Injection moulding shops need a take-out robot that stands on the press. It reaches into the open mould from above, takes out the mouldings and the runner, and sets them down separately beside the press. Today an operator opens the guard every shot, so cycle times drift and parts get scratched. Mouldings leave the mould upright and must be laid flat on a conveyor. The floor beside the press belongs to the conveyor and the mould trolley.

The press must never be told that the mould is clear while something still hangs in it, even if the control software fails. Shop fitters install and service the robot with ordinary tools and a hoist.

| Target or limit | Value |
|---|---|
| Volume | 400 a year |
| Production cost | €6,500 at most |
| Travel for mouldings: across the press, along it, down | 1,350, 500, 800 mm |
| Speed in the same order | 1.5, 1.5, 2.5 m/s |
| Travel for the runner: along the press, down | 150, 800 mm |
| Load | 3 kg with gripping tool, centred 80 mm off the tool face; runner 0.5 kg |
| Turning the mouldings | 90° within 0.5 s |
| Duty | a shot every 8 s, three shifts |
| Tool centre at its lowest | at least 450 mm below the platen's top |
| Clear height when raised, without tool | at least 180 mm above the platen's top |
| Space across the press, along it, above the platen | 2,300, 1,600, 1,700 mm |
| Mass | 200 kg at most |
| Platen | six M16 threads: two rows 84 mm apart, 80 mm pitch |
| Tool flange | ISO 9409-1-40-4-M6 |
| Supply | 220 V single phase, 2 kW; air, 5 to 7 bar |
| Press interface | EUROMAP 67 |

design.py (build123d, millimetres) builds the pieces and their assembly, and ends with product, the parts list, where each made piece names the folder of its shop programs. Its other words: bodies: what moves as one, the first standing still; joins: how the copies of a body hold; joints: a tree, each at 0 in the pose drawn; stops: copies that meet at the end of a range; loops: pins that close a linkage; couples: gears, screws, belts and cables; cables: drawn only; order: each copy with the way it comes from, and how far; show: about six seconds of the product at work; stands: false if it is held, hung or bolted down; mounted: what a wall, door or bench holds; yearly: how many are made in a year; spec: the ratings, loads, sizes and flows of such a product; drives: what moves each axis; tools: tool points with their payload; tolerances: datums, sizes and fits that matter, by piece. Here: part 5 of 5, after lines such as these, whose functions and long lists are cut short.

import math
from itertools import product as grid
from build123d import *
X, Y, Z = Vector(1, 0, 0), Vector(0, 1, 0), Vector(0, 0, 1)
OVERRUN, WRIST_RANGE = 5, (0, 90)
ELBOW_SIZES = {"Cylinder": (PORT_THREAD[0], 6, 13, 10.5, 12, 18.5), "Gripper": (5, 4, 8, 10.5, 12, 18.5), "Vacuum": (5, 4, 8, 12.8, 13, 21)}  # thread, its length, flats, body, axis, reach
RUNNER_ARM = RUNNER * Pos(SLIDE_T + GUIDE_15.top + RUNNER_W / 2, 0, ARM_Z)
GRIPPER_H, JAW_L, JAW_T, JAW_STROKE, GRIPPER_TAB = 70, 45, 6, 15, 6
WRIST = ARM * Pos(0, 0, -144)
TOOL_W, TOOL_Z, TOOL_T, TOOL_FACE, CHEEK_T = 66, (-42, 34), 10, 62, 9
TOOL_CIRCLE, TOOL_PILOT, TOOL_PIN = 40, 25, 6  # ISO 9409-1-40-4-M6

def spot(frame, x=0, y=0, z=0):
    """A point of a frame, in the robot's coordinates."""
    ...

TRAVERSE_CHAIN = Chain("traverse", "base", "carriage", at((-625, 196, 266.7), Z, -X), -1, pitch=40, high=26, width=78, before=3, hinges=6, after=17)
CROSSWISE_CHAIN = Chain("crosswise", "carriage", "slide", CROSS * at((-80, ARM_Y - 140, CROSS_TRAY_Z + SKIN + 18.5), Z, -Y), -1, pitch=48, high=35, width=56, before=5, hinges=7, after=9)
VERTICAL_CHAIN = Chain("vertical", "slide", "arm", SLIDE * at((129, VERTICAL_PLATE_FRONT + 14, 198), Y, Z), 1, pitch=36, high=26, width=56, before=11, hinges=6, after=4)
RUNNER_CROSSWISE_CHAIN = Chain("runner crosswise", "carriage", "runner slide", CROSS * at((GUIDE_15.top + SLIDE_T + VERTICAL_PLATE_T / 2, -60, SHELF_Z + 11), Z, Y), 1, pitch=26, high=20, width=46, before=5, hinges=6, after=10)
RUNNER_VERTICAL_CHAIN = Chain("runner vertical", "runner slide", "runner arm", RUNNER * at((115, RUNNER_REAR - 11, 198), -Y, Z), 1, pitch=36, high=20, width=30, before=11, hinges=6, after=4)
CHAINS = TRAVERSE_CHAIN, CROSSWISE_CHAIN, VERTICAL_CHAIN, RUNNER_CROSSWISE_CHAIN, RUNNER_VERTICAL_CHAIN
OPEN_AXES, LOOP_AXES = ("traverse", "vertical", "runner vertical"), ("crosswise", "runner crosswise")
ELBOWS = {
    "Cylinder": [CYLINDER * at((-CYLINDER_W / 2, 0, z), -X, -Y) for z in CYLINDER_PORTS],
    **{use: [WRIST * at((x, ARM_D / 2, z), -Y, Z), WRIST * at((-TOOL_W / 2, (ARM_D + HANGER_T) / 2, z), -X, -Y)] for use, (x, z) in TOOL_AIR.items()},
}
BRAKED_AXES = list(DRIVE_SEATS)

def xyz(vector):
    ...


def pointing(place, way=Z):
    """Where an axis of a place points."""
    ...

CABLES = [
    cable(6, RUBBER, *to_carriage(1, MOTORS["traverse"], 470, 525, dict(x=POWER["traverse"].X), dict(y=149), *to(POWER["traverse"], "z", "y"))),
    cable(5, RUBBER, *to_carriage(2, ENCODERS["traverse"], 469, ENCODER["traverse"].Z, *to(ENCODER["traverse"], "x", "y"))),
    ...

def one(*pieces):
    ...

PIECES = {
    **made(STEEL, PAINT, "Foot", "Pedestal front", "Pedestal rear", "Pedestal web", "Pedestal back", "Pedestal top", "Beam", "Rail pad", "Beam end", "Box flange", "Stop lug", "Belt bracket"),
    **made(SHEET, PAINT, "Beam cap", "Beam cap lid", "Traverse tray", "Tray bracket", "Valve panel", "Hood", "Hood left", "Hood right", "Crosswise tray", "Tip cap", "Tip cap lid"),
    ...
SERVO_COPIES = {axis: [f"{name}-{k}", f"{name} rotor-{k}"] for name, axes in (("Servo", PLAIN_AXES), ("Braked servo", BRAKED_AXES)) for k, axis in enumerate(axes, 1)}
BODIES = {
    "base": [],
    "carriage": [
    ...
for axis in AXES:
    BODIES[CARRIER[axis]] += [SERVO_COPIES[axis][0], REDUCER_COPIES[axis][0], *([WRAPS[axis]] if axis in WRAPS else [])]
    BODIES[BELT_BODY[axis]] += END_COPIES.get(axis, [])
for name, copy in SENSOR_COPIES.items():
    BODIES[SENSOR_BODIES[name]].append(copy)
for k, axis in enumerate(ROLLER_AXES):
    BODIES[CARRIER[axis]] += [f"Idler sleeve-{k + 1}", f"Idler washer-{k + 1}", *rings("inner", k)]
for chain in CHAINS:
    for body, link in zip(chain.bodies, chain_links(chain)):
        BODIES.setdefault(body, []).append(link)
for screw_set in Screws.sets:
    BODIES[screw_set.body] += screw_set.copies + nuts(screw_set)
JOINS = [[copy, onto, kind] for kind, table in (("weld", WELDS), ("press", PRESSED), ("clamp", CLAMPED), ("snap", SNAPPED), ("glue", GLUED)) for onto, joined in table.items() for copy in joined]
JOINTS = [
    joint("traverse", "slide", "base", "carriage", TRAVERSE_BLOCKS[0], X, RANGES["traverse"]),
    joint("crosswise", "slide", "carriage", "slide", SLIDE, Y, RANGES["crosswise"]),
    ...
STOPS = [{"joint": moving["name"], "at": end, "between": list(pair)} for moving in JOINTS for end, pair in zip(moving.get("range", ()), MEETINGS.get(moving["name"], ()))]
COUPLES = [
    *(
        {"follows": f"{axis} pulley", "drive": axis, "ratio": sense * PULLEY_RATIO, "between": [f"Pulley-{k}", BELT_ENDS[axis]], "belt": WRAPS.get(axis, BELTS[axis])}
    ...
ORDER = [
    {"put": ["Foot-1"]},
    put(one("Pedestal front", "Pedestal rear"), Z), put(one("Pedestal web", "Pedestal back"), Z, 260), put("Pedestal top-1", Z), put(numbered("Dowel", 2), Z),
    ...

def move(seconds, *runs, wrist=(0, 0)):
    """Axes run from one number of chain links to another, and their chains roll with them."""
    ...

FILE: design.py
SHOW = [
    *move(0.6, (VERTICAL_CHAIN, 0, -7), (RUNNER_VERTICAL_CHAIN, 0, -7)),  # both arms into the open mould
    *move(0.3, (CROSSWISE_CHAIN, 0, -2)),  # onto the moulding
    {"move": {"jaw": JAW_STROKE - 4}, "seconds": 0.1},
    *move(0.3, (CROSSWISE_CHAIN, -2, -1), (RUNNER_CROSSWISE_CHAIN, 0, -1)),  # pulls it off the core, and the sprue out of its bush
    *move(0.7, (VERTICAL_CHAIN, -7, 2), (RUNNER_VERTICAL_CHAIN, -7, 2)),
    *move(0.7, (TRAVERSE_CHAIN, 0, -8), (CROSSWISE_CHAIN, -1, -4), (RUNNER_CROSSWISE_CHAIN, -1, -2)),  # out of the press
    {"move": {"jaw": 0}, "seconds": 0.1},  # drops the runner
    *move(0.6, (TRAVERSE_CHAIN, -8, -14), wrist=WRIST_RANGE),
    *move(0.6, (VERTICAL_CHAIN, 2, -6), wrist=(90, 90)),  # onto the conveyor
    *move(0.6, (VERTICAL_CHAIN, -6, 2), wrist=(90, 90)),
    *move(1.2, (TRAVERSE_CHAIN, -14, 0), (CROSSWISE_CHAIN, -4, 0), (RUNNER_CROSSWISE_CHAIN, -2, 0), wrist=WRIST_RANGE[::-1]),
    *move(0.3, (VERTICAL_CHAIN, 2, 0), (RUNNER_VERTICAL_CHAIN, 2, 0)),
]

product = {
    "name": "Top-entry take-out robot for injection moulding presses",
    "yearly": 400,
    "pieces": PIECES,
    "bodies": BODIES,
    "joins": JOINS,
    "joints": JOINTS,
    "stops": STOPS,
    "loops": [{"between": chain.bodies[-2:], "at": xyz(chain.places[-1].position), "axis": pointing(chain.frame, -Y)} for chain in CHAINS],
    "couples": COUPLES,
    # Servo axes: 1.27 and 3.8 N m, times 5 at 94%, on a pitch radius of 23.9. A brake holds 420 N, three times arm and payload.
    # The traverse's 8:1 gives 400 N, and the drive unit limits its peak to the belt's 750.
    # At their top speeds the traverse and vertical servos turn near 5000 rpm, where they give only 60% of that for long
    # Wrist: 686 N on the piston's rod side at 6 bar, on a pitch radius of 15, less friction. Jaw: 120 N at 6 bar, less its spring.
    "drives": [
        {"joint": "traverse", "by": SERVO_COPIES["traverse"], "rated": 400, "peak": 750, "speed": 1500},
        *({"joint": axis, "by": SERVO_COPIES[axis], "rated": 250, "peak": 750, "speed": 1500} for axis in LOOP_AXES),
        *({"joint": axis, "by": SERVO_COPIES[axis], "rated": 250, "peak": 750, "speed": 2500, "brake": True} for axis in BRAKED_AXES),
        {"joint": "wrist", "by": one("Wrist cylinder", "Wrist piston"), "rated": 8.5, "peak": 10, "speed": 225},
        {"joint": "jaw", "by": one("Sprue gripper", "Sprue jaw"), "rated": 90, "peak": 100, "speed": 150},
    ],
    "tools": [
        {"on": "Tool holder-1", "at": xyz(spot(WRIST, y=-TOOL_FACE)), "payload_kg": 3},
        {"on": "Sprue gripper-1", "at": xyz(spot(RUNNER_ARM, z=10 - GRIPPER_H - JAW_L)), "payload_kg": 0.5},
    ],
    "cables": CABLES,
    "order": ORDER,
    "show": SHOW,
    "stands": False,
    "mounted": ["Foot-1"],
    # These pairs are squared up and their dowel holes reamed through both; the programs ream each piece alone
    "tolerances": {"together": [["Pedestal top", "Beam"], ["Carriage plate", "Crosswise arm"]]},
    "spec": {
        "grams": 160000, "volts": 220, "watts": 2000, "mates": [["Tool holder-1", f"PCD {TOOL_CIRCLE}"]],
        "flows": [
            {"of": "air", "bar": bar, "bore": 2} | {end: xyz(spot(place, 16, 0, ELBOW_SIZES[use][4])) for end, place in zip(("in", "out"), ELBOWS[use])}
            for use, bar in (("Gripper", 6), ("Vacuum", 0.85))  # the vacuum's pressure lies so far below the room's, not above it
        ],
    },
}
